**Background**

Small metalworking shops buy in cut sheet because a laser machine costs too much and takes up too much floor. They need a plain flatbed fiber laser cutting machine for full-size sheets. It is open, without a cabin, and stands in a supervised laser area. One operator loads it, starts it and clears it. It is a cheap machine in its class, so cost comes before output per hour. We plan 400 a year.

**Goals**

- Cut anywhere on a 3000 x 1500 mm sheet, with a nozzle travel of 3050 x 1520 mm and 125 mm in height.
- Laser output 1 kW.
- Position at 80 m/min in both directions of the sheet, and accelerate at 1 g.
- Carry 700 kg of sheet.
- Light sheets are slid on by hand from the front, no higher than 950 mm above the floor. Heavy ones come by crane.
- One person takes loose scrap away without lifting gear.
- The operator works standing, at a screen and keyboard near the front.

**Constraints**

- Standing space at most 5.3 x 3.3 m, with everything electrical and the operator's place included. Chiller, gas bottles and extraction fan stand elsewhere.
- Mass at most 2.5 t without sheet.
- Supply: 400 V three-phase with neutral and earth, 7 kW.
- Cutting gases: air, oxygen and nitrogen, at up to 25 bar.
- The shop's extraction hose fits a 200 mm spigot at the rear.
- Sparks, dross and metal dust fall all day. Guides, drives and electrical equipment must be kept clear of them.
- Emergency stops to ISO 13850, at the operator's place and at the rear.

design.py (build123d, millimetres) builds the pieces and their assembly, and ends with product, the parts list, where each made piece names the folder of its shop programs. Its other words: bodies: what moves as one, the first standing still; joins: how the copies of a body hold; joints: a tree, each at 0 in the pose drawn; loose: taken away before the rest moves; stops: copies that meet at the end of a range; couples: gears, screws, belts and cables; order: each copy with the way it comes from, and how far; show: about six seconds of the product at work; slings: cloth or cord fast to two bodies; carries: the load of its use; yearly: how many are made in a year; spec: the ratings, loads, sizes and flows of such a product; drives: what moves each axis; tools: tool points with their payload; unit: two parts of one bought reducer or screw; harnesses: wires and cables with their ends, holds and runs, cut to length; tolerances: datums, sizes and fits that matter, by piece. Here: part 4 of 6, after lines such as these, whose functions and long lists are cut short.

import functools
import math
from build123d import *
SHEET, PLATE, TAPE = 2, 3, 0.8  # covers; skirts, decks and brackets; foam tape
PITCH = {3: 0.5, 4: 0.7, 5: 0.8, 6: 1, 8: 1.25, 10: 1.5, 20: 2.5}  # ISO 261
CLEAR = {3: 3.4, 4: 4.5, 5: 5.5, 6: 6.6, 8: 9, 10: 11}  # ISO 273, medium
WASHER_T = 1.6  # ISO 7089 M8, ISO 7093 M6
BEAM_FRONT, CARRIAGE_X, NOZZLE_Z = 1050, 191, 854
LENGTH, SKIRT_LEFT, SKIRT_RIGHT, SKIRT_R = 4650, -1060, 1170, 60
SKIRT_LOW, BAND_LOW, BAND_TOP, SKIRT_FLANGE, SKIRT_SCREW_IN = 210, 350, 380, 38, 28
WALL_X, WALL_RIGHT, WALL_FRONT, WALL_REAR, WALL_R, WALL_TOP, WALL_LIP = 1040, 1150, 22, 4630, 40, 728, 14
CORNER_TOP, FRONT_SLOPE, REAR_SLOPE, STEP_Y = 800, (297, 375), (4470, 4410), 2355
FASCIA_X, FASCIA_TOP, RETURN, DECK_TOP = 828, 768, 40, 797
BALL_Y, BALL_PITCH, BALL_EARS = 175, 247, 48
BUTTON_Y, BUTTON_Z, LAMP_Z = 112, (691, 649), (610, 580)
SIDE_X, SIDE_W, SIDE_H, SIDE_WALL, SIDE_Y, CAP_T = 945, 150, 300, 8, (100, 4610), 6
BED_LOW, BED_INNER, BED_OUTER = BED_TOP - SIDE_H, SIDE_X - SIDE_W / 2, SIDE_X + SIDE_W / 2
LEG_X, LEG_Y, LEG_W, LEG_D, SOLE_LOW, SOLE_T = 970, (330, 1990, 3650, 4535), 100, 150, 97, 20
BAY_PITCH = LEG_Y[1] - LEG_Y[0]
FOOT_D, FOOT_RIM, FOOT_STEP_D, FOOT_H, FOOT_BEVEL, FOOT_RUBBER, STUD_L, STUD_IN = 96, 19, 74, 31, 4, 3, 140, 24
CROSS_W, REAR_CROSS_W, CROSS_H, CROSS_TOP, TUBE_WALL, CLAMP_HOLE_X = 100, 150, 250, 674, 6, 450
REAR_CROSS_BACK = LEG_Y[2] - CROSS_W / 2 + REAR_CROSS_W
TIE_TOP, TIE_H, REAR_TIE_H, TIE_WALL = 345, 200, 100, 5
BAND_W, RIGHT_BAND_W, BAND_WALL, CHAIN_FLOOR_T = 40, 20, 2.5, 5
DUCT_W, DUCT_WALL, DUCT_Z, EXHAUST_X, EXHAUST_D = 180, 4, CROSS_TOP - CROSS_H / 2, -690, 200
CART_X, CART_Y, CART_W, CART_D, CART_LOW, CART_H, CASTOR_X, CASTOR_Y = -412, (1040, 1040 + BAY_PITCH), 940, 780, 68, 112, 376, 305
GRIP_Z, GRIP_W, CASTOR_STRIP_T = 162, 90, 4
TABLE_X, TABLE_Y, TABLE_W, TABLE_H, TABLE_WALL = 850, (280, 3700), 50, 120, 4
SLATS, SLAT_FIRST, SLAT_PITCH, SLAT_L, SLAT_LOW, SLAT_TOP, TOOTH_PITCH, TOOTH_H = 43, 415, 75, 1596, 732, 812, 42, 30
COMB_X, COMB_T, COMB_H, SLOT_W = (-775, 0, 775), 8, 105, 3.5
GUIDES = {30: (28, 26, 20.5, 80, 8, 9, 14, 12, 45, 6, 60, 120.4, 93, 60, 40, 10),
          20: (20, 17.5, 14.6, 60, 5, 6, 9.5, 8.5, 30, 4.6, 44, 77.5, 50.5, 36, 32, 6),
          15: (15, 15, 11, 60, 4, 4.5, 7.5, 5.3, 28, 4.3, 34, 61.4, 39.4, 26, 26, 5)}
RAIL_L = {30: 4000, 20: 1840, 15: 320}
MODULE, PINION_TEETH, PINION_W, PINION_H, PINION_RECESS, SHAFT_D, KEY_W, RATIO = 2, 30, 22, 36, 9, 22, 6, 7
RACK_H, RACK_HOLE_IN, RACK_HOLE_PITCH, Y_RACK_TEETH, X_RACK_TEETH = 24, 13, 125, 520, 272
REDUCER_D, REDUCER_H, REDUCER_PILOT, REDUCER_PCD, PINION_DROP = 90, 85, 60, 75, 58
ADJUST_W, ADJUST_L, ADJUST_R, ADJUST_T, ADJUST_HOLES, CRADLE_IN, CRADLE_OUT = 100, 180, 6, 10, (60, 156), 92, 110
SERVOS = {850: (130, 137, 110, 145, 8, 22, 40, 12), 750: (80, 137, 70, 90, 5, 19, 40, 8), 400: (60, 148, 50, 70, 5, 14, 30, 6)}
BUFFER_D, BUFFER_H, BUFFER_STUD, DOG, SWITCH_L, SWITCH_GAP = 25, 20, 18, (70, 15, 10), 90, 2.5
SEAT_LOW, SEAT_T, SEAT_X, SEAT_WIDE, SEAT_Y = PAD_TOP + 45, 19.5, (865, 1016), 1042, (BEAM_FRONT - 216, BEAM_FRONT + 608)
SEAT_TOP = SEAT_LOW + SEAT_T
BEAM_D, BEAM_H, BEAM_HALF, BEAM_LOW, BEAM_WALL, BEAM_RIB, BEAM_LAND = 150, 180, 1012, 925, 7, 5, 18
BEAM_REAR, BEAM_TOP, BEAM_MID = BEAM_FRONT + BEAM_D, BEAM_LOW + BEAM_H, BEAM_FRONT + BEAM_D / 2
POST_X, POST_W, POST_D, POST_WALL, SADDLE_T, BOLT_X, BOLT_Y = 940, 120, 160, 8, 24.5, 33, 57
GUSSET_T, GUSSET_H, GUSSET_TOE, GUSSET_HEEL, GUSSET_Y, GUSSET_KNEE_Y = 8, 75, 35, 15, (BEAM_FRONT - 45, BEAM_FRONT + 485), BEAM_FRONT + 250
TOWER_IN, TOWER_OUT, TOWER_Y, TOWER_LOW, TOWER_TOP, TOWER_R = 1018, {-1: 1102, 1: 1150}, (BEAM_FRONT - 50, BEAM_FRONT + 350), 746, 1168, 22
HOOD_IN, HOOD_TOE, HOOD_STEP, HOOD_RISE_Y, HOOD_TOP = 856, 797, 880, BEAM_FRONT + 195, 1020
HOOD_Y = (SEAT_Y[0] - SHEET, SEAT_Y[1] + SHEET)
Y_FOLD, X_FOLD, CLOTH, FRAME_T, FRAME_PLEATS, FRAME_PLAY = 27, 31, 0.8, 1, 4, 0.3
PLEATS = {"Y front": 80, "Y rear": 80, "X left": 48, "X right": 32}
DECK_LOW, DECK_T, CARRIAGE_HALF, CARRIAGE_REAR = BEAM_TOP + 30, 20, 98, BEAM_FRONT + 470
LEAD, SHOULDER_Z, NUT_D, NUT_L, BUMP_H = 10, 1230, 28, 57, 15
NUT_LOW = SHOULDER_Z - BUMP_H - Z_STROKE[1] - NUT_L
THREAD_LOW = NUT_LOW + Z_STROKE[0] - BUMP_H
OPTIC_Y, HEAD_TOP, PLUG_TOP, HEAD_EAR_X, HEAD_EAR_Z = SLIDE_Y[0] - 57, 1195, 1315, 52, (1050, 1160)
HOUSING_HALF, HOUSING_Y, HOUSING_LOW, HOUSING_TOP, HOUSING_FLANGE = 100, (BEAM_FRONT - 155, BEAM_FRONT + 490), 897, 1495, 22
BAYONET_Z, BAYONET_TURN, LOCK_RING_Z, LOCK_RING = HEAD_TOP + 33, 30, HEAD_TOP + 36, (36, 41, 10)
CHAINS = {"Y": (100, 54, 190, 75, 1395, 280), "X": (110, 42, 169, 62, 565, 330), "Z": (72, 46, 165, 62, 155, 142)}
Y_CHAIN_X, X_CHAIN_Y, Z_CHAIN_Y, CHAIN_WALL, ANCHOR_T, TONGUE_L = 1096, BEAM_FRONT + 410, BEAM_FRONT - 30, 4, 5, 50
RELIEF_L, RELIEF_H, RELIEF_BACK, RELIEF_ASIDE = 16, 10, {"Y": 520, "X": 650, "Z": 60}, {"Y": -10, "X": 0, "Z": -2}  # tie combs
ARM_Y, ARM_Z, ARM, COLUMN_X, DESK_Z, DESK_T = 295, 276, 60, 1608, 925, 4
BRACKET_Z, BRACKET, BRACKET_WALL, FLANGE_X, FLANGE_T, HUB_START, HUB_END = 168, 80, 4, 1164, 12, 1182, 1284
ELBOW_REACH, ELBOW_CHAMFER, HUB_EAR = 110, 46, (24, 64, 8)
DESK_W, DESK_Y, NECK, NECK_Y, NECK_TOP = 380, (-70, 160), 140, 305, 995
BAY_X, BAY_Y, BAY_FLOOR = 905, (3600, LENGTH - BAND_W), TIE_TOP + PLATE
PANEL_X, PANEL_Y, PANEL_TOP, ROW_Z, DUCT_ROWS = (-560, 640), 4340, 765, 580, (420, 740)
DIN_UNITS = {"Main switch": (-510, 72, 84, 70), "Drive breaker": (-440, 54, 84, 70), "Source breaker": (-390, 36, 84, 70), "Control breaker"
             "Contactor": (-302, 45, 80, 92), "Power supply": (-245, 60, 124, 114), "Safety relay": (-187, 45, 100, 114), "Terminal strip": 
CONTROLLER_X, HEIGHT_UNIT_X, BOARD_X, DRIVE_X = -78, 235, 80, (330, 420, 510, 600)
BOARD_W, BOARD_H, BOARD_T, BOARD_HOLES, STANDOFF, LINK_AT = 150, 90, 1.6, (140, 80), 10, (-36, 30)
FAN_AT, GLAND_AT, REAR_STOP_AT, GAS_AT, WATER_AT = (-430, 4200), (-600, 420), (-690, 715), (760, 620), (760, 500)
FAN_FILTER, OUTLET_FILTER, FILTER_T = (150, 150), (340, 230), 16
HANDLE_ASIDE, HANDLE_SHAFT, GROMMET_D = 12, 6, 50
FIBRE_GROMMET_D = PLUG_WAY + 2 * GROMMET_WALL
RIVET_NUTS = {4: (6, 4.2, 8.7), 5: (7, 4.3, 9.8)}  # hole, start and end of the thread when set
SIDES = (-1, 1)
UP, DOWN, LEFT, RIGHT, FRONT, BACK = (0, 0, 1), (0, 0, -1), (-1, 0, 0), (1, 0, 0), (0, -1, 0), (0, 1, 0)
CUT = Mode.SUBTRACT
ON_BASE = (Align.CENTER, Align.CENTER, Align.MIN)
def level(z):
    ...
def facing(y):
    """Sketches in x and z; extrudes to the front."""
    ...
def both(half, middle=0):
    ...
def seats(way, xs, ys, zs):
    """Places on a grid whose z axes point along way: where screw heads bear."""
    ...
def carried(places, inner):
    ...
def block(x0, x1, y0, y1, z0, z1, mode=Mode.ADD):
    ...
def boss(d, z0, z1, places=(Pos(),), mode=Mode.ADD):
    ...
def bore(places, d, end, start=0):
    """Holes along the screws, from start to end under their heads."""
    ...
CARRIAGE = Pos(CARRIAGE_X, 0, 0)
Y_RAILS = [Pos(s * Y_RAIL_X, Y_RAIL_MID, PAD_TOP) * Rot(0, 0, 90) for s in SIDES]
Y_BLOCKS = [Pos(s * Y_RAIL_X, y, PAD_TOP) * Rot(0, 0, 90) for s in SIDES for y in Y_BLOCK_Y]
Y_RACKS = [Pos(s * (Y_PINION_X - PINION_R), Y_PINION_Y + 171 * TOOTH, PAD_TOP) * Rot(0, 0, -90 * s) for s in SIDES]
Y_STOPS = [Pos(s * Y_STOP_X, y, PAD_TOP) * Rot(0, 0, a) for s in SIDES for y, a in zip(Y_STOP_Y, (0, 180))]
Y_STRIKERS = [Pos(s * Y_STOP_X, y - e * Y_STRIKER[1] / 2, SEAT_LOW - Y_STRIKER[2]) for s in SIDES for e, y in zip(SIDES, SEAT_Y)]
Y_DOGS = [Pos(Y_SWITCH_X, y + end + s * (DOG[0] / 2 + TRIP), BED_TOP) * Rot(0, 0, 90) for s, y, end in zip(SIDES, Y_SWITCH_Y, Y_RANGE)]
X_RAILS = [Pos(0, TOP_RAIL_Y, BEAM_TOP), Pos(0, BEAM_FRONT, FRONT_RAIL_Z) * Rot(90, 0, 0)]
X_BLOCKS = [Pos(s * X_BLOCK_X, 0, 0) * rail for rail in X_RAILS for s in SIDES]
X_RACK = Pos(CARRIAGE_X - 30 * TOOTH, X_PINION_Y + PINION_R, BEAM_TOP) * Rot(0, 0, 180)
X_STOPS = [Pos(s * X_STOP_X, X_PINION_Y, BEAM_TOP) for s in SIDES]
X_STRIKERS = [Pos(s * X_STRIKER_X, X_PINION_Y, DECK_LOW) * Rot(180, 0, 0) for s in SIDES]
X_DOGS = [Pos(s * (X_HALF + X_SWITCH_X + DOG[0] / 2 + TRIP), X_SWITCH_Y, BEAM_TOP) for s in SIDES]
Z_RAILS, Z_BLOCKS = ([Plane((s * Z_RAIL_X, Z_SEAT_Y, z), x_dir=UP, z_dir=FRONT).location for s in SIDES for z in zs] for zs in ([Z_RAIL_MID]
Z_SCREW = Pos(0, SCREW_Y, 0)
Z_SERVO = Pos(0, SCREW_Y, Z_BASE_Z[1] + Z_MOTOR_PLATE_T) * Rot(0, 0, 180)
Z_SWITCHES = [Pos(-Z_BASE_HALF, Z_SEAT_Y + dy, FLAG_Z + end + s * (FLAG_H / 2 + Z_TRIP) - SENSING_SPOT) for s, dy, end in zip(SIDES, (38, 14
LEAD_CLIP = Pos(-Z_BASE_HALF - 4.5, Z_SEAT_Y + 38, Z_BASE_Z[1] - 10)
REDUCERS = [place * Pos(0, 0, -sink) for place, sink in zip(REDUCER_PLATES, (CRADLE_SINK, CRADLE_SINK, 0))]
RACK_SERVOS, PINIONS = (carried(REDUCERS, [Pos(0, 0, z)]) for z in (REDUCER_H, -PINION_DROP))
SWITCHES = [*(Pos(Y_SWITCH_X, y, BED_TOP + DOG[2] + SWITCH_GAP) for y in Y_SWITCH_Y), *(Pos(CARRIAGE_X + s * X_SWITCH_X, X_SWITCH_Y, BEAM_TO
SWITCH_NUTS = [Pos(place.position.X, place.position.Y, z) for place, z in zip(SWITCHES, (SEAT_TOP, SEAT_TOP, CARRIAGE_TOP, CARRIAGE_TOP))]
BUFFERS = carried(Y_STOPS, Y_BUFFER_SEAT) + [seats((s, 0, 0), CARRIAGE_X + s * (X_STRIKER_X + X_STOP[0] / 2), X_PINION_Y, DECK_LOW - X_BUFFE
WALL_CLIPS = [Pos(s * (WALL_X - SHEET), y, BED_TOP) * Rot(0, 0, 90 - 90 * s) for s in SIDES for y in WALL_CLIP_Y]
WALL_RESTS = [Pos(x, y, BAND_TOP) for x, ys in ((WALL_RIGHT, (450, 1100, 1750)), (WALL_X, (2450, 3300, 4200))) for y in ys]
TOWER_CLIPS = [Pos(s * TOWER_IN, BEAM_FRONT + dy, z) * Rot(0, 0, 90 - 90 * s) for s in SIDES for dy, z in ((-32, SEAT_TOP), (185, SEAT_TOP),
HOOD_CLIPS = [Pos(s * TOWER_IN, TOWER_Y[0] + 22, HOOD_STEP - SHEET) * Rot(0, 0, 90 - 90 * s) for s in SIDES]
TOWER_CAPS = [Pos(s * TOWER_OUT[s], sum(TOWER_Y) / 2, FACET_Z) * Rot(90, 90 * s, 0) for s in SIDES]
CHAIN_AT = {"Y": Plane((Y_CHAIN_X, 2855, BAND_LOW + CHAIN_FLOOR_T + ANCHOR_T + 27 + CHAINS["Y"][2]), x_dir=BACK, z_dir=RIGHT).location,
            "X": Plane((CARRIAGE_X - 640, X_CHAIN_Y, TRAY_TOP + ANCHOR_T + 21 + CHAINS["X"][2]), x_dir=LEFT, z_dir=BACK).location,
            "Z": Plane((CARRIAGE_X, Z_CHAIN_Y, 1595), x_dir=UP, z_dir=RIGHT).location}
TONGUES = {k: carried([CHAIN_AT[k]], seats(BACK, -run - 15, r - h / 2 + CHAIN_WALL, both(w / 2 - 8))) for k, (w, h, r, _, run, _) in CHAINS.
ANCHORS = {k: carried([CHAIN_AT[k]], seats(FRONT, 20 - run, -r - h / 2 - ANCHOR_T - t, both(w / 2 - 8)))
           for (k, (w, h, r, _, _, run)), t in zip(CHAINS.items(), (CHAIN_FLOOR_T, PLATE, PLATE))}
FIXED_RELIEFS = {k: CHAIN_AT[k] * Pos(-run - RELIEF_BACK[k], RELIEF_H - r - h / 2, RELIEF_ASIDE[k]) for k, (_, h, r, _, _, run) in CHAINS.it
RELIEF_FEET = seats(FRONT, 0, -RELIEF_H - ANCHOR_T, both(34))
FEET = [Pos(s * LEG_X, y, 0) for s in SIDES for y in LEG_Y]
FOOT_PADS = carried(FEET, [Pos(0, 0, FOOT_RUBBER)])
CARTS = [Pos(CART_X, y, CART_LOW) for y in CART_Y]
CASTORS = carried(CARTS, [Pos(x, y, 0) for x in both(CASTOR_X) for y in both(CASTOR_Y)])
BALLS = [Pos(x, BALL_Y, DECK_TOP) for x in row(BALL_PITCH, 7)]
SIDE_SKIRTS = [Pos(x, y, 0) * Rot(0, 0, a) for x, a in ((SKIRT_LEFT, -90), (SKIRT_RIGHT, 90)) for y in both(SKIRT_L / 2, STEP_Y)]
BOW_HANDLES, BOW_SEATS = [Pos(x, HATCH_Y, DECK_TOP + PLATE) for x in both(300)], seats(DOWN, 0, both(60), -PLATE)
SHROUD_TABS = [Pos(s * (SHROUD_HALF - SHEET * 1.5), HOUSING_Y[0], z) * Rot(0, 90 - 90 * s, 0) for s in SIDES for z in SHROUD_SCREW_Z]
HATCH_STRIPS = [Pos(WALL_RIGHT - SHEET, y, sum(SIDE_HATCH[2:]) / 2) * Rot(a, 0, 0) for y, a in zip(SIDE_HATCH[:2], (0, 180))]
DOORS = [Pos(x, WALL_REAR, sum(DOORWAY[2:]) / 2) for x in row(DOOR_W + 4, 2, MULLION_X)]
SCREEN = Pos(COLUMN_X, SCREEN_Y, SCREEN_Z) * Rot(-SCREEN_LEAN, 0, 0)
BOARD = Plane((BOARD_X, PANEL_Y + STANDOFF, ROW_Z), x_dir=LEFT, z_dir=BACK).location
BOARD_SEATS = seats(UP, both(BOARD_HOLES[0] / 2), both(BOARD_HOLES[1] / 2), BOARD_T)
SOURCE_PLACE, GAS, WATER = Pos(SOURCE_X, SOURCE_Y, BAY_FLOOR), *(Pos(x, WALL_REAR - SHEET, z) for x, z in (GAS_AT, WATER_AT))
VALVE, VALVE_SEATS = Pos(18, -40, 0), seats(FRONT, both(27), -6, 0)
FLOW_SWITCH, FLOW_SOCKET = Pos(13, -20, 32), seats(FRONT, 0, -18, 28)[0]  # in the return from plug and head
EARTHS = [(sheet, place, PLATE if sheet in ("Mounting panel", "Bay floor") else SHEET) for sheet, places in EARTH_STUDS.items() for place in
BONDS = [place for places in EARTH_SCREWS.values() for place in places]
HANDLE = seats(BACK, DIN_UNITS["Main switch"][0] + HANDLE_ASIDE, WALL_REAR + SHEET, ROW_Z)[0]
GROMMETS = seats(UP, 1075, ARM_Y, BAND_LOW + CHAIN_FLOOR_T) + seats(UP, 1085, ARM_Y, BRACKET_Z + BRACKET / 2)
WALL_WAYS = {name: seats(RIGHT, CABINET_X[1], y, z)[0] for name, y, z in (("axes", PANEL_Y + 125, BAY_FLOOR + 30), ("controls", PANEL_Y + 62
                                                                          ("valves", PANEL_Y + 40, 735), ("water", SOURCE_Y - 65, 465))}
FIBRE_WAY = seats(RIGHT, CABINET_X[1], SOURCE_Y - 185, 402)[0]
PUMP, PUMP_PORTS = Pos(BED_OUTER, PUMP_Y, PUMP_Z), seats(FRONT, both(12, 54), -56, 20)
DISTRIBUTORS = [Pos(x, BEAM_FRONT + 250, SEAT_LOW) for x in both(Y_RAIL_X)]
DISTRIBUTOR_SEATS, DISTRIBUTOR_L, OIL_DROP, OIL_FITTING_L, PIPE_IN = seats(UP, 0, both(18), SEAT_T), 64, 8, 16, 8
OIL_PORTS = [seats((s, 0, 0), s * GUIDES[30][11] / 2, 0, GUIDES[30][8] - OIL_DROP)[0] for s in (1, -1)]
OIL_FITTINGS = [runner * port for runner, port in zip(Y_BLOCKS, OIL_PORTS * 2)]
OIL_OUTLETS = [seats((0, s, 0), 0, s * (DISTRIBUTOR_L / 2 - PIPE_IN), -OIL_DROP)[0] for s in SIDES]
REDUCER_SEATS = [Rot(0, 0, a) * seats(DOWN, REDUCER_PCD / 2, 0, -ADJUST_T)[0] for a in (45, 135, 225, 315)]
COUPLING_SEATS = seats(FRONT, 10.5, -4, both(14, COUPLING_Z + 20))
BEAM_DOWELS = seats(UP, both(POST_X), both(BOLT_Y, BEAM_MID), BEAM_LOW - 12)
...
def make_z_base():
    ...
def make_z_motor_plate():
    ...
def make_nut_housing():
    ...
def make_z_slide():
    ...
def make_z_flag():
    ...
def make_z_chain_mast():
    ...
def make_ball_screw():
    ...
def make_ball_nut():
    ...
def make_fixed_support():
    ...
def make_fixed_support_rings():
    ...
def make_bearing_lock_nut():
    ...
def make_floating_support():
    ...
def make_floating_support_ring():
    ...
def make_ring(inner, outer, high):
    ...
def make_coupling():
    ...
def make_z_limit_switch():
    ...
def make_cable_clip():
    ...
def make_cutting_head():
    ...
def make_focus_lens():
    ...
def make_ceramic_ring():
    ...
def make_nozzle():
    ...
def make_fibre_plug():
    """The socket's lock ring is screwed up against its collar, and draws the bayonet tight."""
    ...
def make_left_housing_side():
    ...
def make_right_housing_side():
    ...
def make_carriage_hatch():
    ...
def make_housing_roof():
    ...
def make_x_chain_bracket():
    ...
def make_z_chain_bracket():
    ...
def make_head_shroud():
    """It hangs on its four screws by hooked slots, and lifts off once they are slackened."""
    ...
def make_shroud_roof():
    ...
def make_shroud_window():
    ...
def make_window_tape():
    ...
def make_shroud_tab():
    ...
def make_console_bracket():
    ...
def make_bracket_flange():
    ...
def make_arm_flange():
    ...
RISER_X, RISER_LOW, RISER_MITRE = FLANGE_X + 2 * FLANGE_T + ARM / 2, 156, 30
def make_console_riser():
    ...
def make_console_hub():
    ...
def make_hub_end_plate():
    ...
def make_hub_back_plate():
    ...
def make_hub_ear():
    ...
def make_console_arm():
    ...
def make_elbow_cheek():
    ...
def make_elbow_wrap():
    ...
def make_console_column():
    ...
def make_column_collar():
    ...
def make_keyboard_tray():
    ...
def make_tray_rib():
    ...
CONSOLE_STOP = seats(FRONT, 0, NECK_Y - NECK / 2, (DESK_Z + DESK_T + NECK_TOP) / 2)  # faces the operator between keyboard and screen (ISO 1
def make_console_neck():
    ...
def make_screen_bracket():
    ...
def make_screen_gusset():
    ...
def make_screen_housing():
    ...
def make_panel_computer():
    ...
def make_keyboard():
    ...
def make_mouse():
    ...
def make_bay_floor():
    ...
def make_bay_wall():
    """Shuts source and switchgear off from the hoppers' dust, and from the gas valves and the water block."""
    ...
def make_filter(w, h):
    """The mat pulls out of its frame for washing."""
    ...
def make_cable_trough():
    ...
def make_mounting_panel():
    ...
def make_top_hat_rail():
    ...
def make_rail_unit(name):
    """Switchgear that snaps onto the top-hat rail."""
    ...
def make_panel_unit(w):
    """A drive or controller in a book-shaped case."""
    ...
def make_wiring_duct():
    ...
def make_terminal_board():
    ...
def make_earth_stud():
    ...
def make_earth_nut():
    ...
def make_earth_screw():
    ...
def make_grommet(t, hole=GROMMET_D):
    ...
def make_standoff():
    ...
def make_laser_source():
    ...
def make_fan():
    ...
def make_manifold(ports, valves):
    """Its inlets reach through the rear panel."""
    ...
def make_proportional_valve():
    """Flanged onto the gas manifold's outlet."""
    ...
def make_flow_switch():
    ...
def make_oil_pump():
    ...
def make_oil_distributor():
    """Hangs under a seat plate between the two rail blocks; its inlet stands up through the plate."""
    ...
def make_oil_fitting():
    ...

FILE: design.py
def make_oil_pipe(k):
    reach = (OIL_FITTINGS[k].position - (DISTRIBUTORS[0] * OIL_OUTLETS[k]).position).length
    return make_ring(3, 4, math.floor(reach - OIL_FITTING_L + PIPE_IN))


def make_panel_control(stem, bezel, knob, high, depth=40):
    """A button, switch, lamp or gland whose threaded stem goes through a panel."""
    with BuildPart() as control:
        boss(stem, -depth, 0)
        boss(bezel, 0, 3)
        boss(min(knob, stem), 3, high)
        boss(knob, high * 0.6, high)
        fillet(control.edges().sort_by(Axis.Z)[-1], high / 4)
    return control.part


def make_gland():
    with BuildPart() as gland:
        add(make_panel_control(25, 33, 30, 28, 12))
        boss(13.5, -12, 28, mode=CUT)
    return gland.part


def make_switch_handle():
    with BuildPart() as handle:
        add(make_panel_control(22, 48, 36, 16, 12))
        block(*both(22), *both(6), 10, 34)
        block(*both(HANDLE_SHAFT / 2 + 0.3), *both(HANDLE_SHAFT / 2 + 0.3), -12, 15, CUT)
    return handle.part


def make_ball_transfer():
    with BuildPart() as unit:
        with BuildSketch():
            SlotOverall(BALL_EARS + 22, 24, rotation=90)
        extrude(amount=SHEET)
        with BuildSketch(Plane.XZ):
            Polygon((0, 0), (21, 0), (21, 16), (14, 26), (0, 26), align=None)
        revolve(axis=Axis.Z)
        with Locations((0, 0, 23)):
            Sphere(12.7)
        bore(seats(UP, 0, both(BALL_EARS / 2 + 4), SHEET), CLEAR[4], SHEET)
    return unit.part


def make_castor():
    axle = seats(BACK, 20, 0, 25 - CART_LOW)
    with BuildPart() as castor:
        boss(10, 0, 20)
        boss(42, -12, 0)
        with BuildSketch(facing(15)):
            Polygon((-19, -12), (12, -52), (28, -50), (30, -30), (22, -12), align=None)
            Polygon((20, -17), (56, -19), (58, -13), (20, -12), align=None)  # brake pedal
        extrude(amount=30)
        block(-30, 60, *both(12), -60, -16, CUT)
        boss(50, -10, 10, axle)
        boss(10, -17, 17, axle)
    return castor.part


# Standard parts

@functools.cache
def make_screw(standard):
    kind, size = standard.split(" M")
    d, length = map(int, size.split("x"))
    with BuildPart() as screw:
        if kind == "ISO4762":
            high, key = d, {3: 2.5, 4: 3, 5: 4, 6: 5, 8: 6, 10: 8}[d]
            boss({3: 5.5, 4: 7, 5: 8.5, 6: 10, 8: 13, 10: 16}[d], 0, high)
        else:
            high, key = 0.55 * d, {4: 2.5, 5: 3, 6: 4}[d]
            Cone(0.95 * d, 0.5 * d, high, align=ON_BASE)
        boss(d, -length, 0)
        with BuildSketch(level(high)):
            RegularPolygon(key / 2, 6, major_radius=False)
        extrude(amount=-0.55 * high, mode=CUT)
    return screw.part


def make_nut(d, flats, high):
    with BuildPart() as nut:
        with BuildSketch():
            RegularPolygon(flats / 2, 6, major_radius=False)
            Circle(d / 2, mode=CUT)
        extrude(amount=high)
    return nut.part


def make_lock_nut():
    with BuildPart() as nut:  # ISO 7040, M10
        add(make_nut(10, 16, 8.4))
        add(make_ring(10, 15, 11.4))
    return nut.part


def make_rivet_nut(screw, t):
    """As set: its bulge lies behind the sheet."""
    hole, start, end = RIVET_NUTS[screw]
    r, core = hole / 2, screw / 2
    with BuildPart() as nut:
        with BuildSketch(Plane.XZ):
            Polygon((core + 0.35, 0), (core + 0.35, -start), (core, -start), (core, -end), (r, -end), (r, -t - 1.2), (r + 1, -t - 1), (r + 1, -t), (r, -t), (r, -0.5), (r + 0.5, 0), align=None)
        revolve(axis=Axis.Z)
    return nut.part


def make_pin(d, z0, z1):
    with BuildPart() as pin:
        boss(d, z0, z1)
        chamfer(pin.edges().filter_by(GeomType.CIRCLE), 0.8)
    return pin.part


def screws(standard):
    return [place * make_screw(standard) for kind, places in SCREWS.values() if kind == standard for place in places]


def rivet_nuts(screw, t):
    return each([place * Pos(0, 0, -clamped) for name, clamped in RIVETED[screw, t].items() for place in SCREWS[name][1]], make_rivet_nut(screw, t))


def each(places, piece):
    return [place * piece for place in places]


FRONT_BELLOWS, REAR_BELLOWS = HOOD_Y[0] - SIDE_Y[0], SIDE_Y[1] - HOOD_Y[1]
LEFT_BELLOWS, RIGHT_BELLOWS = (TOWER_IN - HOUSING_HALF - s * CARRIAGE_X for s in SIDES)
HOPPERS = [[Pos(0, dy, 0) * plane.location for dy in (0, BAY_PITCH)] for plane, _ in hopper_sides()]
HEAD, SPINDLE, COLUMN = CARRIAGE * Pos(0, OPTIC_Y, 0), CARRIAGE * Z_SCREW, Pos(COLUMN_X, 0, 0)
CAP_X, CAP_Z = FASCIA_X + SHEET, CORNER_TOP - SHEET / 2
BUTTONS, LAMPS = seats(RIGHT, WALL_RIGHT, BUTTON_Y, BUTTON_Z), seats(RIGHT, WALL_RIGHT, BUTTON_Y, LAMP_Z)
STOPS = [COLUMN * CONSOLE_STOP[0], *seats(BACK, REAR_STOP_AT[0], WALL_REAR, REAR_STOP_AT[1])]
GLAND = seats(BACK, GLAND_AT[0], WALL_REAR, GLAND_AT[1])[0]
BUTTON_NUTS = [place * Pos(0, 0, -t - 6) for place, t in zip([*BUTTONS, *STOPS, HANDLE], (SHEET, SHEET, PLATE, SHEET, SHEET))]
EXHAUST_L = LENGTH + 30 - REAR_CROSS_BACK


def make_exhaust_pipe():
    return make_ring(EXHAUST_D - 2 * PLATE, EXHAUST_D, EXHAUST_L)


if __name__ == "__main__":
    assembly = Compound(children=[
        *each([Pos(s * SIDE_X, SIDE_Y[0] + FRONT_BELLOWS / 2, 0) * Rot(0, 0, 90 - 90 * s) for s in SIDES], make_y_bellows(FRONT_BELLOWS, PLEATS["Y front"])),  # Pleated bellows Y front
        *each([Pos(s * SIDE_X, SIDE_Y[1] - REAR_BELLOWS / 2, 0) * Rot(0, 0, 90 - 90 * s) for s in SIDES], make_y_bellows(REAR_BELLOWS, PLEATS["Y rear"])),  # Pleated bellows Y rear
        Pos(-TOWER_IN, 0, 0) * make_x_bellows(LEFT_BELLOWS, PLEATS["X left"]),  # Pleated bellows X left-1
        Pos(CARRIAGE_X + HOUSING_HALF, 0, 0) * make_x_bellows(RIGHT_BELLOWS, PLEATS["X right"]),  # Pleated bellows X right-1
        make_left_side_beam(),  # Left side beam-1
        make_right_side_beam(),  # Right side beam-1
        *each([Pos(s * SIDE_X, y + e * CAP_T / 2, BED_LOW) for e, y in zip(SIDES, SIDE_Y) for s in SIDES], make_beam_end_cap()),  # Beam end cap
        make_left_rail_pad(),  # Left rail pad-1
        make_right_rail_pad(),  # Right rail pad-1
        make_left_rear_rail_pad(),  # Left rear rail pad-1
        make_right_rear_rail_pad(),  # Right rear rail pad-1
        Pos(0, LEG_Y[0], 0) * make_front_cross_member(),  # Front cross member-1
        Pos(0, LEG_Y[1], 0) * make_middle_cross_member(),  # Middle cross member-1
        Pos(0, LEG_Y[2], 0) * make_rear_cross_member(),  # Rear cross member-1
        *each([Pos(0, y, TIE_TOP) for y in LEG_Y[1:3]], make_leg_tie()),  # Leg tie
        Pos(0, LEG_Y[3], TIE_TOP) * make_rear_leg_tie(),  # Rear leg tie-1
        *each(carried(FEET, [Pos(0, 0, SOLE_LOW + SOLE_T)]), make_leg()),  # Leg
        *each(carried(FEET, [Pos(0, 0, SOLE_LOW)]), make_sole_plate()),  # Sole plate
        *each(FOOT_PADS, make_foot_pad()),  # Foot pad
        *each(FEET, make_ring(24, FOOT_D - 2, FOOT_RUBBER)),  # Foot sole
        *each(carried(FOOT_PADS, [Pos(0, 0, FOOT_H - STUD_IN + STUD_L)]), make_pin(20, -STUD_L, 0)),  # Levelling stud
        *each(carried(FOOT_PADS, [Pos(0, 0, FOOT_H)]), make_nut(20, 30, 18)),  # Levelling lock nut
        *each(carried(FEET, [Pos(0, 0, SOLE_LOW - 10)]), make_nut(20, 30, 10)),  # Sole lock nut
        make_front_band_tube(),  # Front band tube-1
        make_rear_band_tube(),  # Rear band tube-1
        make_left_band_tube(),  # Left band tube-1
        make_right_band_tube(),  # Right band tube-1
        *each([Pos(x, SKIRT_R, BAND_LOW) * Rot(0, 0, a) for x, a in ((SKIRT_LEFT + SKIRT_R, -90), (SKIRT_RIGHT - SKIRT_R, 0))], make_band_corner()),  # Band corner
        make_chain_floor(),  # Chain floor-1
        *each(WALL_RESTS, make_wall_rest()),  # Wall rest
        *each([Pos(0, y, DUCT_Z) * Rot(0, 45, 0) for y in both(BAY_PITCH / 2, LEG_Y[1])], make_fume_duct()),  # Fume duct
        seats(BACK, EXHAUST_X, REAR_CROSS_BACK, DUCT_Z)[0] * make_exhaust_pipe(),  # Exhaust pipe-1
        *each(HOPPERS[0], make_hopper_front()),  # Hopper front
        *each(HOPPERS[1], make_hopper_right()),  # Hopper right
        *each(HOPPERS[2], make_hopper_rear()),  # Hopper rear
        *each(HOPPERS[3], make_hopper_left()),  # Hopper left
        *each([Pos(0, dy, 0) for dy in (0, BAY_PITCH)], make_cart_guide()),  # Cart guide
        *each(CARTS, make_scrap_cart()),  # Scrap cart
        *each(carried(CARTS, [Pos(-CART_W / 2, 0, GRIP_Z - CART_LOW)]), make_cart_grip()),  # Cart grip
        *each(CASTORS, make_castor()),  # Castor
        *each(carried(CARTS, [Pos(0, y, SHEET) for y in both(CASTOR_Y)]), make_castor_strip()),  # Castor strip
        *each(carried(CASTORS, [Pos(0, 0, SHEET + CASTOR_STRIP_T)]), make_lock_nut()),  # Castor nut
        *each([Pos(x, 0, CROSS_TOP) for x in both(TABLE_X - TABLE_W / 2)], make_table_side_tube()),  # Table side tube
        *each([Pos(0, y - e * TABLE_W / 2, CROSS_TOP) for e, y in zip(SIDES, TABLE_Y)], make_table_end_tube()),  # Table end tube
        *each([Pos(x, 0, CROSS_TOP) for x in COMB_X], make_slat_comb()),  # Slat comb
        *each([Pos(x, LEG_Y[1], CROSS_TOP + 1) for x in both(COMB_X[2] / 2)], make_cross_ridge()),  # Cross ridge
        *each([Pos(ball.position.X, 0, 0) for ball in BALLS], make_ball_gusset()),  # Ball gusset
        *each(carried(at("table"), [Pos(0, 0, -WASHER_T)]), make_ring(6.4, 18, WASHER_T)),  # Large washer
        *each([Pos(0, SLAT_FIRST + k * SLAT_PITCH, SLAT_LOW) for k in range(SLATS)], make_slat()),  # Slat
        *each(SIDE_SKIRTS, make_side_skirt()),  # Side skirt
        make_front_skirt(),  # Front skirt-1
        make_corner_skirt(),  # Corner skirt-1
        make_rear_skirt(),  # Rear skirt-1
        make_front_left_wall(),  # Front left wall-1
        make_front_right_wall(),  # Front right wall-1
        make_rear_left_wall(),  # Rear left wall-1
        make_rear_right_wall(),  # Rear right wall-1
        Pos(-CAP_X, WALL_FRONT + SHEET, CAP_Z) * Rot(0, 180, 0) * make_left_corner_cap(),  # Left corner cap-1
        Pos(CAP_X, WALL_FRONT + SHEET, CAP_Z) * make_right_corner_cap(),  # Right corner cap-1
        *each([Pos(s * CAP_X, WALL_REAR - SHEET, CAP_Z) * Rot(180, 90 - 90 * s, 0) for s in SIDES], make_rear_corner_cap()),  # Rear corner cap

        *each(WALL_CLIPS + TOWER_CLIPS, make_cover_angle()),  # Cover angle
        *each(HOOD_CLIPS, make_hood_angle()),  # Hood angle
        make_fascia(),  # Fascia-1
        make_rear_panel(),  # Rear panel-1
        DOORS[0] * make_left_bay_cover(),  # Left bay cover-1
        DOORS[1] * make_right_bay_cover(),  # Right bay cover-1
        HANDLE * make_switch_handle(),  # Main switch handle-1
        make_side_hatch(),  # Side hatch-1
        *each(HATCH_STRIPS, make_hatch_strip()),  # Hatch strip
        make_front_deck(),  # Front deck-1
        make_rear_deck(),  # Rear deck-1
        *each([Pos(x, 0, DECK_TOP - PLATE) for x in both(540)], make_deck_rib()),  # Deck rib
        make_deck_hatch(),  # Deck hatch-1
        *each(BOW_HANDLES, make_bow_handle()),  # Bow handle
        *each(BALLS, make_ball_transfer()),  # Ball transfer
        *each(Y_RAILS, make_rail(30)),  # Y rail
        *each(Y_BLOCKS, make_rail_block(30)),  # Y rail block
        *each(Y_RACKS, make_rack(Y_RACK_TEETH)),  # Y rack
        *each(Y_STOPS, make_y_stop_block()),  # Y stop block
        *each(Y_STRIKERS, make_y_striker()),  # Y striker
        *each(X_STOPS + carried([CARRIAGE], X_STRIKERS), make_x_stop_block()),  # X stop block
        *each(BUFFERS, make_buffer()),  # Buffer
        *each(Y_DOGS + X_DOGS, make_switch_dog()),  # Switch dog
        *each(SWITCHES, make_limit_switch()),  # Limit switch
        *each(SWITCH_NUTS, make_nut(12, 18, 6)),  # Thin nut
        *each(PINIONS, make_pinion()),  # Pinion
        *each(carried(PINIONS, [Pos(0, 0, PINION_RECESS - 2.5)]), make_ring(6.4, 30, 2.5)),  # Shaft end washer
        *each(REDUCERS[:2], make_reducer_cradle()),  # Reducer cradle
        REDUCERS[2] * make_reducer_plate(),  # Reducer plate-1
        *each(carried(at("reducer plate") + at("Y block"), [Pos(0, 0, -WASHER_T)]), make_ring(8.4, 16, WASHER_T)),  # Washer
        *each(REDUCERS[:2], make_reducer_housing(850)),  # Y reducer housing
        *each(REDUCERS[:2], make_reducer_output()),  # Y reducer output
        *each(REDUCERS[:2], make_reducer_input(850)),  # Y reducer input
        *each(RACK_SERVOS[:2], make_servo_stator(850)),  # Y servo stator
        *each(RACK_SERVOS[:2], make_servo_rotor(850)),  # Y servo rotor
        REDUCERS[2] * make_reducer_housing(750),  # X reducer housing-1
        REDUCERS[2] * make_reducer_output(),  # X reducer output-1
        REDUCERS[2] * make_reducer_input(750),  # X reducer input-1
        RACK_SERVOS[2] * make_servo_stator(750),  # X servo stator-1
        RACK_SERVOS[2] * make_servo_rotor(750),  # X servo rotor-1
        make_gantry_beam(),  # Gantry beam-1
        make_left_seat_plate(),  # Left seat plate-1
        make_right_seat_plate(),  # Right seat plate-1
        *each([Pos(x, BEAM_MID, SEAT_TOP) for x in both(POST_X)], make_seat_post()),  # Seat post
        *each([Pos(x, 0, SEAT_TOP) for x in both(POST_X - POST_W / 2 - GUSSET_T / 2)], make_seat_gusset()),  # Seat gusset
        *each([Pos(x, BEAM_MID, BEAM_LOW) for x in both(POST_X)], make_beam_saddle()),  # Beam saddle
        *each(BEAM_DOWELS + carried([CARRIAGE], CARRIAGE_DOWELS + Z_BASE_DOWELS), make_pin(8, 0, 24)),  # Dowel
        *each(X_RAILS, make_rail(20)),  # X rail
        *each(carried([CARRIAGE], X_BLOCKS), make_rail_block(20)),  # X rail block
        X_RACK * make_rack(X_RACK_TEETH),  # X rack-1
        make_x_chain_tray(),  # X chain tray-1
        make_pinion_guard(),  # Pinion guard-1
        make_y_chain_bracket(),  # Y chain bracket-1
        make_left_seat_hood(),  # Left seat hood-1
        make_right_seat_hood(),  # Right seat hood-1
        make_left_motor_hood(),  # Left motor hood-1
        make_right_motor_hood(),  # Right motor hood-1
        *each([Pos(x, 0, 0) for x in both(HOOD_IN - SHEET / 2)], make_seat_hood_cheek()),  # Seat hood cheek
        *each([Pos(x, 0, 0) for x in both(HOOD_IN - SHEET / 2)], make_motor_hood_cheek()),  # Motor hood cheek
        *each([Pos(x, 0, 0) for x in both((TOWER_IN + HOOD_IN) / 2 + 2)], make_spark_screen()),  # Spark screen
        make_left_tower(),  # Left tower-1
        make_right_tower(),  # Right tower-1
        *each([Pos(x, 0, 0) for x in both(TOWER_IN + SHEET / 2)], make_tower_inner_cheek()),  # Tower inner cheek
        *each([Pos(s * (TOWER_OUT[s] - SHEET / 2), 0, 0) for s in SIDES], make_tower_outer_cheek()),  # Tower outer cheek
        make_tower_edge_trim(),  # Tower edge trim-1
        make_hood_edge_trim(),  # Hood edge trim-1
        *each(TOWER_CAPS, make_cap_tape()),  # Cap tape
        *each(carried(TOWER_CAPS, [Pos(0, 0, TAPE)]), make_tower_cap()),  # Tower cap
        CHAIN_AT["Y"] * make_energy_chain("Y"),  # Y energy chain-1
        CHAIN_AT["Y"] * make_chain_anchor("Y"),  # Y chain anchor-1
        CHAIN_AT["X"] * make_energy_chain("X"),  # X energy chain-1
        CHAIN_AT["X"] * make_chain_anchor("X"),  # X chain anchor-1
        CHAIN_AT["Z"] * make_energy_chain("Z"),  # Z energy chain-1
        CHAIN_AT["Z"] * make_chain_anchor("Z"),  # Z chain anchor-1
        *each(FIXED_RELIEFS.values(), make_tie_comb()),  # Tie comb
        *each([place * Pos(0, 0, -CHAIN_WALL - PLATE - 4.7) for places in TONGUES.values() for place in places], make_nut(5, 8, 4.7)),  # Chain nut
        CARRIAGE * make_carriage_top_plate(),  # Carriage top plate-1
        CARRIAGE * make_carriage_apron(),  # Carriage apron-1
        CARRIAGE * make_z_base(),  # Z base-1
        CARRIAGE * make_z_motor_plate(),  # Z motor plate-1
        *each(carried([CARRIAGE], Z_RAILS), make_rail(15)),  # Z rail
        *each(carried([CARRIAGE], Z_BLOCKS), make_rail_block(15)),  # Z rail block
        SPINDLE * make_ball_screw(),  # Ball screw-1
        SPINDLE * make_ball_nut(),  # Ball nut-1
        SPINDLE * make_fixed_support(),  # Fixed bearing housing-1
        SPINDLE * make_fixed_support_rings(),  # Fixed bearing inner rings-1
        SPINDLE * Pos(0, 0, SHOULDER_Z + 26) * make_bearing_lock_nut(),  # Bearing lock nut-1
        SPINDLE * make_floating_support(),  # Floating bearing housing-1
        SPINDLE * make_floating_support_ring(),  # Floating bearing inner ring-1
        *each([SPINDLE * Pos(0, 0, z) for z in (THREAD_LOW, SHOULDER_Z - BUMP_H)], make_ring(18, 28, BUMP_H)),  # Buffer ring
        SPINDLE * make_coupling(),  # Coupling-1
        CARRIAGE * Z_SERVO * make_servo_stator(400),  # Z servo stator-1
        CARRIAGE * Z_SERVO * make_servo_rotor(400),  # Z servo rotor-1
        *each(carried([CARRIAGE], Z_SWITCHES), make_z_limit_switch()),  # Z limit switch
        CARRIAGE * LEAD_CLIP * make_cable_clip(),  # Cable clip-1
        CARRIAGE * make_nut_housing(),  # Nut housing-1
        CARRIAGE * make_z_slide(),  # Z slide-1
        CARRIAGE * make_z_flag(),  # Z flag-1
        CARRIAGE * make_z_chain_mast(),  # Z chain mast-1
        HEAD * make_cutting_head(),  # Cutting head-1
        HEAD * make_focus_lens(),  # Focus lens-1
        HEAD * Pos(0, 0, NOZZLE_Z) * make_ceramic_ring(),  # Ceramic ring-1
        HEAD * Pos(0, 0, NOZZLE_Z) * make_nozzle(),  # Nozzle-1
        HEAD * make_fibre_plug(),  # Fibre plug-1
        HEAD * Pos(0, 0, LOCK_RING_Z) * make_ring(*LOCK_RING),  # Fibre lock nut-1
        CARRIAGE * make_left_housing_side(),  # Left housing side-1
        CARRIAGE * make_right_housing_side(),  # Right housing side-1
        CARRIAGE * make_carriage_hatch(),  # Carriage hatch-1
        CARRIAGE * make_housing_roof(),  # Housing roof-1
        CARRIAGE * make_x_chain_bracket(),  # X chain bracket-1
        CARRIAGE * make_z_chain_bracket(),  # Z chain bracket-1
        CARRIAGE * make_head_shroud(),  # Head shroud-1
        CARRIAGE * make_shroud_roof(),  # Shroud roof-1
        CARRIAGE * make_window_tape(),  # Window tape-1
        CARRIAGE * make_shroud_window(),  # Shroud window-1
        *each(carried([CARRIAGE], SHROUD_TABS), make_shroud_tab()),  # Shroud tab
        make_console_bracket(),  # Console bracket-1
        Pos(FLANGE_X, ARM_Y, BRACKET_Z) * make_bracket_flange(),  # Bracket flange-1
        Pos(FLANGE_X + FLANGE_T, ARM_Y, BRACKET_Z) * make_arm_flange(),  # Arm flange-1
        Pos(RISER_X, ARM_Y, 0) * make_console_riser(),  # Console riser-1
        Pos(0, ARM_Y, ARM_Z) * make_console_hub(),  # Console hub-1
        Pos(HUB_START - BRACKET_WALL, ARM_Y, ARM_Z) * make_hub_back_plate(),  # Hub back plate-1
        Pos(HUB_END, ARM_Y, ARM_Z) * make_hub_end_plate(),  # Hub end plate-1
        Pos(0, ARM_Y, ARM_Z) * make_console_arm(),  # Console arm-1
        *each([Pos(HUB_END + BRACKET_WALL, ARM_Y, z) for z in both((ARM + HUB_EAR[2]) / 2, ARM_Z)], make_hub_ear()),  # Hub ear
        *each([Pos(COLUMN_X, y, ARM_Z) for y in both(ARM / 2 + 2, ARM_Y)], make_elbow_cheek()),  # Elbow cheek
        Pos(COLUMN_X, ARM_Y, ARM_Z) * make_elbow_wrap(),  # Elbow wrap-1
        Pos(COLUMN_X, ARM_Y, ARM_Z + ARM / 2) * make_console_column(),  # Console column-1
        Pos(COLUMN_X, ARM_Y, DESK_Z) * make_column_collar(),  # Column collar-1
        COLUMN * make_keyboard_tray(),  # Keyboard tray-1
        COLUMN * make_console_neck(),  # Console neck-1
        *each([Pos(x, 0, DESK_Z + DESK_T) for x in both(60, COLUMN_X)], make_tray_rib()),  # Tray rib
        make_screen_bracket(),  # Screen bracket-1
        *each([Pos(x, 0, 0) for x in both(30, COLUMN_X)], make_screen_gusset()),  # Screen gusset
        SCREEN * make_screen_housing(),  # Screen housing-1
        SCREEN * make_panel_computer(),  # Panel computer-1
        Pos(COLUMN_X - 40, DESK_Y[0] + 68, DESK_Z + DESK_T) * make_keyboard(),  # Keyboard-1
        Pos(COLUMN_X + 145, DESK_Y[0] + 135, DESK_Z + DESK_T) * make_mouse(),  # Mouse-1
        make_bay_floor(),  # Bay floor-1
        make_bay_wall(),  # Bay wall-1
        *each(WALL_WAYS.values(), make_grommet(SHEET)),  # Wall grommet
        FIBRE_WAY * make_grommet(SHEET, FIBRE_GROMMET_D),  # Fibre grommet-1
        make_cable_trough(),  # Cable trough-1
        make_mounting_panel(),  # Mounting panel-1
        Pos(0, PANEL_Y, ROW_Z) * make_top_hat_rail(),  # Top-hat rail-1
        Pos(DIN_UNITS["Main switch"][0], PANEL_Y, ROW_Z) * make_rail_unit("Main switch"),  # Main switch-1
        Pos(DIN_UNITS["Drive breaker"][0], PANEL_Y, ROW_Z) * make_rail_unit("Drive breaker"),  # Drive breaker-1
        Pos(DIN_UNITS["Source breaker"][0], PANEL_Y, ROW_Z) * make_rail_unit("Source breaker"),  # Source breaker-1
        Pos(DIN_UNITS["Control breaker"][0], PANEL_Y, ROW_Z) * make_rail_unit("Control breaker"),  # Control breaker-1
        Pos(DIN_UNITS["Contactor"][0], PANEL_Y, ROW_Z) * make_rail_unit("Contactor"),  # Contactor-1
        Pos(DIN_UNITS["Power supply"][0], PANEL_Y, ROW_Z) * make_rail_unit("Power supply"),  # Power supply-1
        Pos(DIN_UNITS["Safety relay"][0], PANEL_Y, ROW_Z) * make_rail_unit("Safety relay"),  # Safety relay-1
        Pos(DIN_UNITS["Terminal strip"][0], PANEL_Y, ROW_Z) * make_rail_unit("Terminal strip"),  # Terminal strip-1
        *each([Pos(0, PANEL_Y, z) for z in DUCT_ROWS], make_wiring_duct()),  # Wiring duct
        Pos(CONTROLLER_X, PANEL_Y, ROW_Z) * make_panel_unit(100),  # Motion controller-1
        Pos(HEIGHT_UNIT_X, PANEL_Y, ROW_Z) * make_panel_unit(60),  # Height controller-1
        Pos(DRIVE_X[0], PANEL_Y, ROW_Z) * make_panel_unit(50),  # Z servo drive-1
        *each([Pos(x, PANEL_Y, ROW_Z) for x in DRIVE_X[1:]], make_panel_unit(70)),  # Servo drive
        BOARD * make_terminal_board(),  # Terminal board-1
        *each(carried([BOARD * Pos(0, 0, -BOARD_T)], BOARD_SEATS), make_standoff()),  # Standoff
        *each([place * Pos(0, 0, -t) for _, place, t in EARTHS], make_earth_stud()),  # Earth stud
        *each([place for _, place, _ in EARTHS], make_earth_nut()),  # Earth nut
        *each(BONDS, make_earth_screw()),  # Earth screw
        GROMMETS[0] * make_grommet(CHAIN_FLOOR_T),  # Floor grommet-1
        GROMMETS[1] * make_grommet(BRACKET_WALL),  # Bracket grommet-1
        SOURCE_PLACE * make_laser_source(),  # Laser source-1
        Pos(*FAN_AT, BAY_FLOOR) * make_fan(),  # Bay fan-1
        seats(DOWN, *FAN_AT, TIE_TOP)[0] * make_filter(*FAN_FILTER),  # Fan filter-1
        DOORS[1] * Rot(90, 0, 0) * make_filter(*OUTLET_FILTER),  # Outlet filter-1
        GAS * make_manifold(3, 3),  # Gas manifold-1
        GAS * VALVE * make_proportional_valve(),  # Proportional valve-1
        WATER * make_manifold(4, 0),  # Water manifold-1
        WATER * FLOW_SWITCH * make_flow_switch(),  # Flow switch-1
        PUMP * make_oil_pump(),  # Oil pump-1
        *each(DISTRIBUTORS, make_oil_distributor()),  # Oil distributor
        *each(OIL_FITTINGS, make_oil_fitting()),  # Oil fitting
        *each(carried(DISTRIBUTORS, OIL_OUTLETS[:1]), make_oil_pipe(0)),  # Front oil pipe
        *each(carried(DISTRIBUTORS, OIL_OUTLETS[1:]), make_oil_pipe(1)),  # Rear oil pipe
        BUTTONS[0] * make_panel_control(22, 28, 20, 5),  # Reset button-1
        BUTTONS[1] * make_panel_control(22, 28, 26, 18),  # Start button-1
        *each(STOPS, make_panel_control(22, 29, 40, 24)),  # Emergency stop
        *each(BUTTON_NUTS, make_nut(22, 28, 6)),  # Button nut
        *each(LAMPS, make_panel_control(10, 13, 8, 5, 25)),  # Pilot lamp
        *each(carried(LAMPS, [Pos(0, 0, -SHEET - 5)]), make_nut(10, 16, 5)),  # Lamp nut
        GLAND * make_gland(),  # Cable gland-1
        GLAND * Pos(0, 0, -SHEET - 6) * make_nut(25, 32, 6),  # Gland nut-1
        *rivet_nuts(4, SHEET),  # Rivet nut M4 in 2 sheet
        *rivet_nuts(4, BAND_WALL),  # Rivet nut M4 in 2.5 sheet
        *rivet_nuts(4, PLATE),  # Rivet nut M4 in 3 sheet
        *rivet_nuts(5, PLATE),  # Rivet nut M5 in 3 sheet
        *screws("ISO4762 M3x6"),  # Cap screw M3x6
        *screws("ISO4762 M3x12"),  # Cap screw M3x12
        *screws("ISO4762 M4x12"),  # Cap screw M4x12
        *screws("ISO4762 M4x20"),  # Cap screw M4x20
        *screws("ISO4762 M5x16"),  # Cap screw M5x16
        *screws("ISO4762 M5x20"),  # Cap screw M5x20
        *screws("ISO4762 M5x30"),  # Cap screw M5x30
        *screws("ISO4762 M6x12"),  # Cap screw M6x12
        *screws("ISO4762 M6x20"),  # Cap screw M6x20
        *screws("ISO4762 M6x25"),  # Cap screw M6x25
        *screws("ISO4762 M6x30"),  # Cap screw M6x30
        *screws("ISO4762 M6x45"),  # Cap screw M6x45
        *screws("ISO4762 M8x25"),  # Cap screw M8x25
        *screws("ISO4762 M8x30"),  # Cap screw M8x30
        *screws("ISO4762 M8x35"),  # Cap screw M8x35
        *screws("ISO4762 M10x40"),  # Cap screw M10x40
        *screws("ISO7380 M4x8"),  # Button screw with thread lock M4x8
        *screws("ISO7380 M4x10"),  # Button screw with thread lock M4x10
        *screws("ISO7380 M4x12"),  # Button screw with thread lock M4x12
        *screws("ISO7380 M4x16"),  # Button screw with thread lock M4x16
        *screws("ISO7380 M5x8"),  # Button screw with thread lock M5x8
        *screws("ISO7380 M5x10"),  # Button screw with thread lock M5x10
        *screws("ISO7380 M5x12"),  # Button screw with thread lock M5x12
        *screws("ISO7380 M5x16"),  # Button screw with thread lock M5x16
        *screws("ISO7380 M6x12"),  # Button screw with thread lock M6x12
    ])


WHITE, BLACK, GREY = "#eeeeee paint", "#262626 paint", "#c4c4c4 paint"
S235, DC01, ALLOY = "mild steel S235", "steel DC01", "aluminium 6061-T6"
MADE = {
    (S235, BLACK): "Left side beam, Right side beam, Beam end cap, Front cross member, Middle cross member, Rear cross member, Leg tie, Rear leg tie, Leg, Sole plate, "
                   "Front band tube, Rear band tube, Left band tube, Right band tube, Band corner, Chain floor, Wall rest, Fume duct, Exhaust pipe, Table side tube, Table end tube, "
                   "Bay floor, Cable trough, Console bracket, Bracket flange, Hopper front, Hopper right, Hopper rear, Hopper left, Cart guide, Cross ridge, Ball gusset, Bay wall",
    (S235, WHITE): "Left seat plate, Right seat plate, Seat post, Seat gusset, Beam saddle, Arm flange, Console riser, Console hub, Hub back plate, Hub end plate, Console arm, Elbow cheek, "
                   "Console column, Column collar, Console neck, Keyboard tray, Tray rib, Hub ear",
    (S235, GREY): "Deck rib, Castor strip",
    (S235, "bright steel"): "Left rail pad, Right rail pad, Left rear rail pad, Right rear rail pad",
    (S235, "blackened steel"): "Foot pad, Y stop block, Y striker, Switch dog",
    (S235, "grey steel"): "Slat, Slat comb",  # bare: the height sensor needs the sheet earthed
    (DC01, WHITE): "Side skirt, Front skirt, Corner skirt, Rear skirt, Front left wall, Front right wall, Rear left wall, Rear right wall, Left corner cap, Right corner cap, Rear corner cap, "
                   "Cover angle, Hood angle, Rear panel, Left bay cover, Right bay cover, Side hatch, Hatch strip, Left seat hood, Right seat hood, Left motor hood, Right motor hood, Seat hood cheek, Motor hood cheek, "
                   "Spark screen, Left tower, Right tower, Tower inner cheek, Tower outer cheek, Pinion guard, "
                   "Left housing side, Right housing side, Carriage hatch, Housing roof, X chain bracket, Z chain bracket, Shroud tab, Elbow wrap, Screen bracket, Screen gusset, Screen housing",
    (DC01, BLACK): "Fascia, Head shroud, Shroud roof, Y chain bracket, Z chain mast",
    (DC01, GREY): "Front deck, Rear deck, Deck hatch, Scrap cart, Cart grip",
    ("galvanised steel DX51D", "zinc steel"): "Mounting panel, Z flag",
    (ALLOY, "aluminium"): "Reducer plate, Reducer cradle, X stop block, Carriage top plate, Carriage apron, Z base, Z motor plate, Nut housing, Z slide",
    ("aluminium 6063-T6", BLACK): "Gantry beam",
    ("aluminium 5052-H32", BLACK): "X chain tray",
    ("ABS", "#262626 plastic"): "Tower cap",
    ("FR4", "green"): "Terminal board",
}


def bought(what, grams, finish="black plastic", material="steel", **more):
    return {"bought": what, "grams": grams, "finish": finish, "material": material, **more}


def thread(d, pitch, z0, z1, male=False, places=(Pos(),)):
    return [{"male": male, "d": d, "pitch": pitch, "from": tuple((p * Pos(0, 0, z0)).position), "to": tuple((p * Pos(0, 0, z1)).position)} for p in places]


def taps(places, d, start, end):
    return thread(d, PITCH[d], -start, -end, places=places)


def guide_pieces(axis, size, kind, rail_grams, block_grams, rating):
    name = f"profile rail and carriage {size}, {kind}, {RAIL_L[size]} long, {rating} kN"
    holes = taps(block_seats(size, 0), GUIDES[size][4], 0, GUIDES[size][-1]) + thread(6, 0.75, 0, -8, places=OIL_PORTS * (axis == "Y"))
    return {f"{axis} rail": bought(name, rail_grams, "ground steel", "bearing steel"),
            f"{axis} rail block": bought(name, block_grams, "ground steel", "bearing steel", threads=holes)}


def servo_pieces(axis, watts, ratings, grams):
    name = f"AC servo motor {watts} W, {ratings}, with 23 bit absolute encoder"
    return {f"{axis} servo stator": bought(name, grams * 0.7, BLACK), f"{axis} servo rotor": bought(name, grams * 0.3, "bright steel")}


def reducer_pieces(axis, watts, grams):
    flange, _, _, _, screw, _, _, thick = SERVOS[watts]
    name, end = f"planetary reducer size 90, {RATIO}:1, 130 N m, for a {flange} flange", PINION_RECESS + 1 - PINION_DROP
    holes = taps(REDUCER_SEATS, 6, ADJUST_T, ADJUST_T + 13) + taps(carried([Pos(0, 0, REDUCER_H)], servo_seats(watts)), screw, thick, thick + 16)
    return {f"{axis} reducer housing": bought(name, grams, "aluminium", threads=holes), f"{axis} reducer input": bought(name, 250, "bright steel"),
            f"{axis} reducer output": bought(name, 720, "bright steel", threads=thread(6, 1, end, end + 14))}


def chain_pieces(axis, grams):
    w, h, r = CHAINS[axis][:3]
    name, t = f"energy chain {w} x {h}, R{r}, opening lids, with end brackets", CHAIN_FLOOR_T if axis == "Y" else PLATE
    return {f"{axis} energy chain": bought(name, grams, "#303030 plastic", "PA6-GF30"),
            f"{axis} chain anchor": bought(name, 140, BLACK, threads=taps(carried([CHAIN_AT[axis].inverse()], ANCHORS[axis]), 5, t, t + ANCHOR_T))}


def bellows_piece(where, grams):
    """A pleat opens to twice its depth, less 8."""
    pleats, fold = PLEATS[where], Y_FOLD if where[0] == "Y" else X_FOLD
    shut = 2 * pleats * CLOTH + (pleats // FRAME_PLEATS + 1) * FRAME_T
    name = f"flame-resistant fabric bellows, {where}, {shut:.0f} shut and {pleats * (2 * fold - 8)} open, with PVC guide frames and hook-and-loop ends"
    return bought(name, grams, "#141414 plastic", "fabric")


def screw_name(standard):
    return standard.replace("ISO4762", "Cap screw").replace("ISO7380", "Button screw with thread lock")


def rivet_name(screw, t):
    return f"Rivet nut M{screw} in {t} sheet"


PIECES = {name: {"folder": name.lower().replace(" ", "_"), "material": material, "finish": finish} for (material, finish), names in MADE.items() for name in names.split(", ")}
PIECES["Sole plate"]["threads"], PIECES["Foot pad"]["threads"] = (thread(20, PITCH[20], 0, high) for high in (SOLE_T, FOOT_H))
PIECES["Right seat plate"]["threads"] = thread(12, 1, 0, -SEAT_T, places=SWITCH_NUTS[:2])
PIECES["Carriage top plate"]["threads"] = thread(12, 1, 0, -DECK_T, places=on_carriage(SWITCH_NUTS[2:]))

BALL_SCREW = f"ball screw and nut 16 x 10, thread {SHOULDER_Z - THREAD_LOW:.0f} long, 10.8 kN"
FIXED_END, FLOATING_END = "bearing unit BK12 with an angular contact pair 7001", "bearing unit BF12 with a ball bearing 6000"
CUTTING_HEAD = "fiber cutting head F100/150 with capacitive sensor and preamplifier, focus servo motor and encoder"
DRIVE_FEATURES = "two-channel STO, dynamic brake and loop-through plugs"
BOUGHT = {
    **{f"Pleated bellows {where}": bellows_piece(where, grams) for where, grams in zip(PLEATS, (900, 900, 800, 600))},
    **guide_pieces("Y", 30, "long", 17340, 1160, 47.3), **guide_pieces("X", 20, "standard", 3800, 300, 17.8), **guide_pieces("Z", 15, "standard", 464, 180, 11.4),
    **servo_pieces("Y", 850, "5.4 N m at 1500 rpm, peak 14.2 N m, 3000 rpm at most", 5500), **servo_pieces("X", 750, "2.4 N m at 3000 rpm, peak 7.2 N m", 2700),
    **servo_pieces("Z", 400, "1.27 N m at 3000 rpm, peak 3.8 N m, spring brake 1.3 N m", 1800),
    **reducer_pieces("Y", 850, 3000), **reducer_pieces("X", 750, 2400), **chain_pieces("Y", 3900), **chain_pieces("X", 2300), **chain_pieces("Z", 1050),
    "Tie comb": bought("strain relief comb for two bundles", 24, "aluminium", "aluminium", threads=taps(RELIEF_FEET, 5, 0, RELIEF_H + ANCHOR_T)),
    # The lengths of a rack are drawn as one
    "Y rack": bought("hardened and ground rack, module 2, 24 x 24, three lengths butted", 12700, "ground steel"),
    "X rack": bought("hardened and ground rack, module 2, 24 x 24, two lengths butted", 6400, "ground steel"),
    "Pinion": bought("hardened and ground pinion, module 2, 30 teeth, bore 22 with keyway", 490, "ground steel"),
    "Shaft end washer": bought("shaft end washer 6.4 x 30 x 2.5", 13, "blackened steel"),
    "Ball screw": bought(BALL_SCREW, 370, "bright steel", "bearing steel",
                         threads=thread(16, LEAD, THREAD_LOW, SHOULDER_Z, True) + thread(12, 1, SHOULDER_Z + 36, SHOULDER_Z + 22, True)),
    "Ball nut": bought(BALL_SCREW, 241, "grey steel", "bearing steel", threads=thread(16, LEAD, NUT_LOW, NUT_LOW + NUT_L)),
    "Fixed bearing housing": bought(FIXED_END, 360, "blackened steel"), "Fixed bearing inner rings": bought(FIXED_END, 35, "ground steel"),
    "Floating bearing housing": bought(FLOATING_END, 290, "blackened steel"), "Floating bearing inner ring": bought(FLOATING_END, 14, "ground steel"),
    "Bearing lock nut": bought("bearing lock nut M12 x 1 with a brass-tipped set screw", 15, "blackened steel", threads=thread(12, 1, 0, 8)),
    "Coupling": bought("clamping coupling 30 x 40, bores 10 and 14, 6 N m", 65, "aluminium", "aluminium", threads=taps(COUPLING_SEATS, 3, 4.6, 13)),

    "Buffer": bought("rubber buffer 25 x 20 with an M6 stud", 22, "black rubber", "rubber", threads=thread(6, 1, 0, -BUFFER_STUD, True)),
    "Buffer ring": bought("self-adhesive buffer ring 18 x 28 x 15", 6, "black rubber", "rubber"),
    "Limit switch": bought("inductive proximity switch M12, 4 mm, PNP, 24 V, with chain cable", 40, "chrome", "brass", threads=thread(12, 1, 0, SWITCH_L, True)),
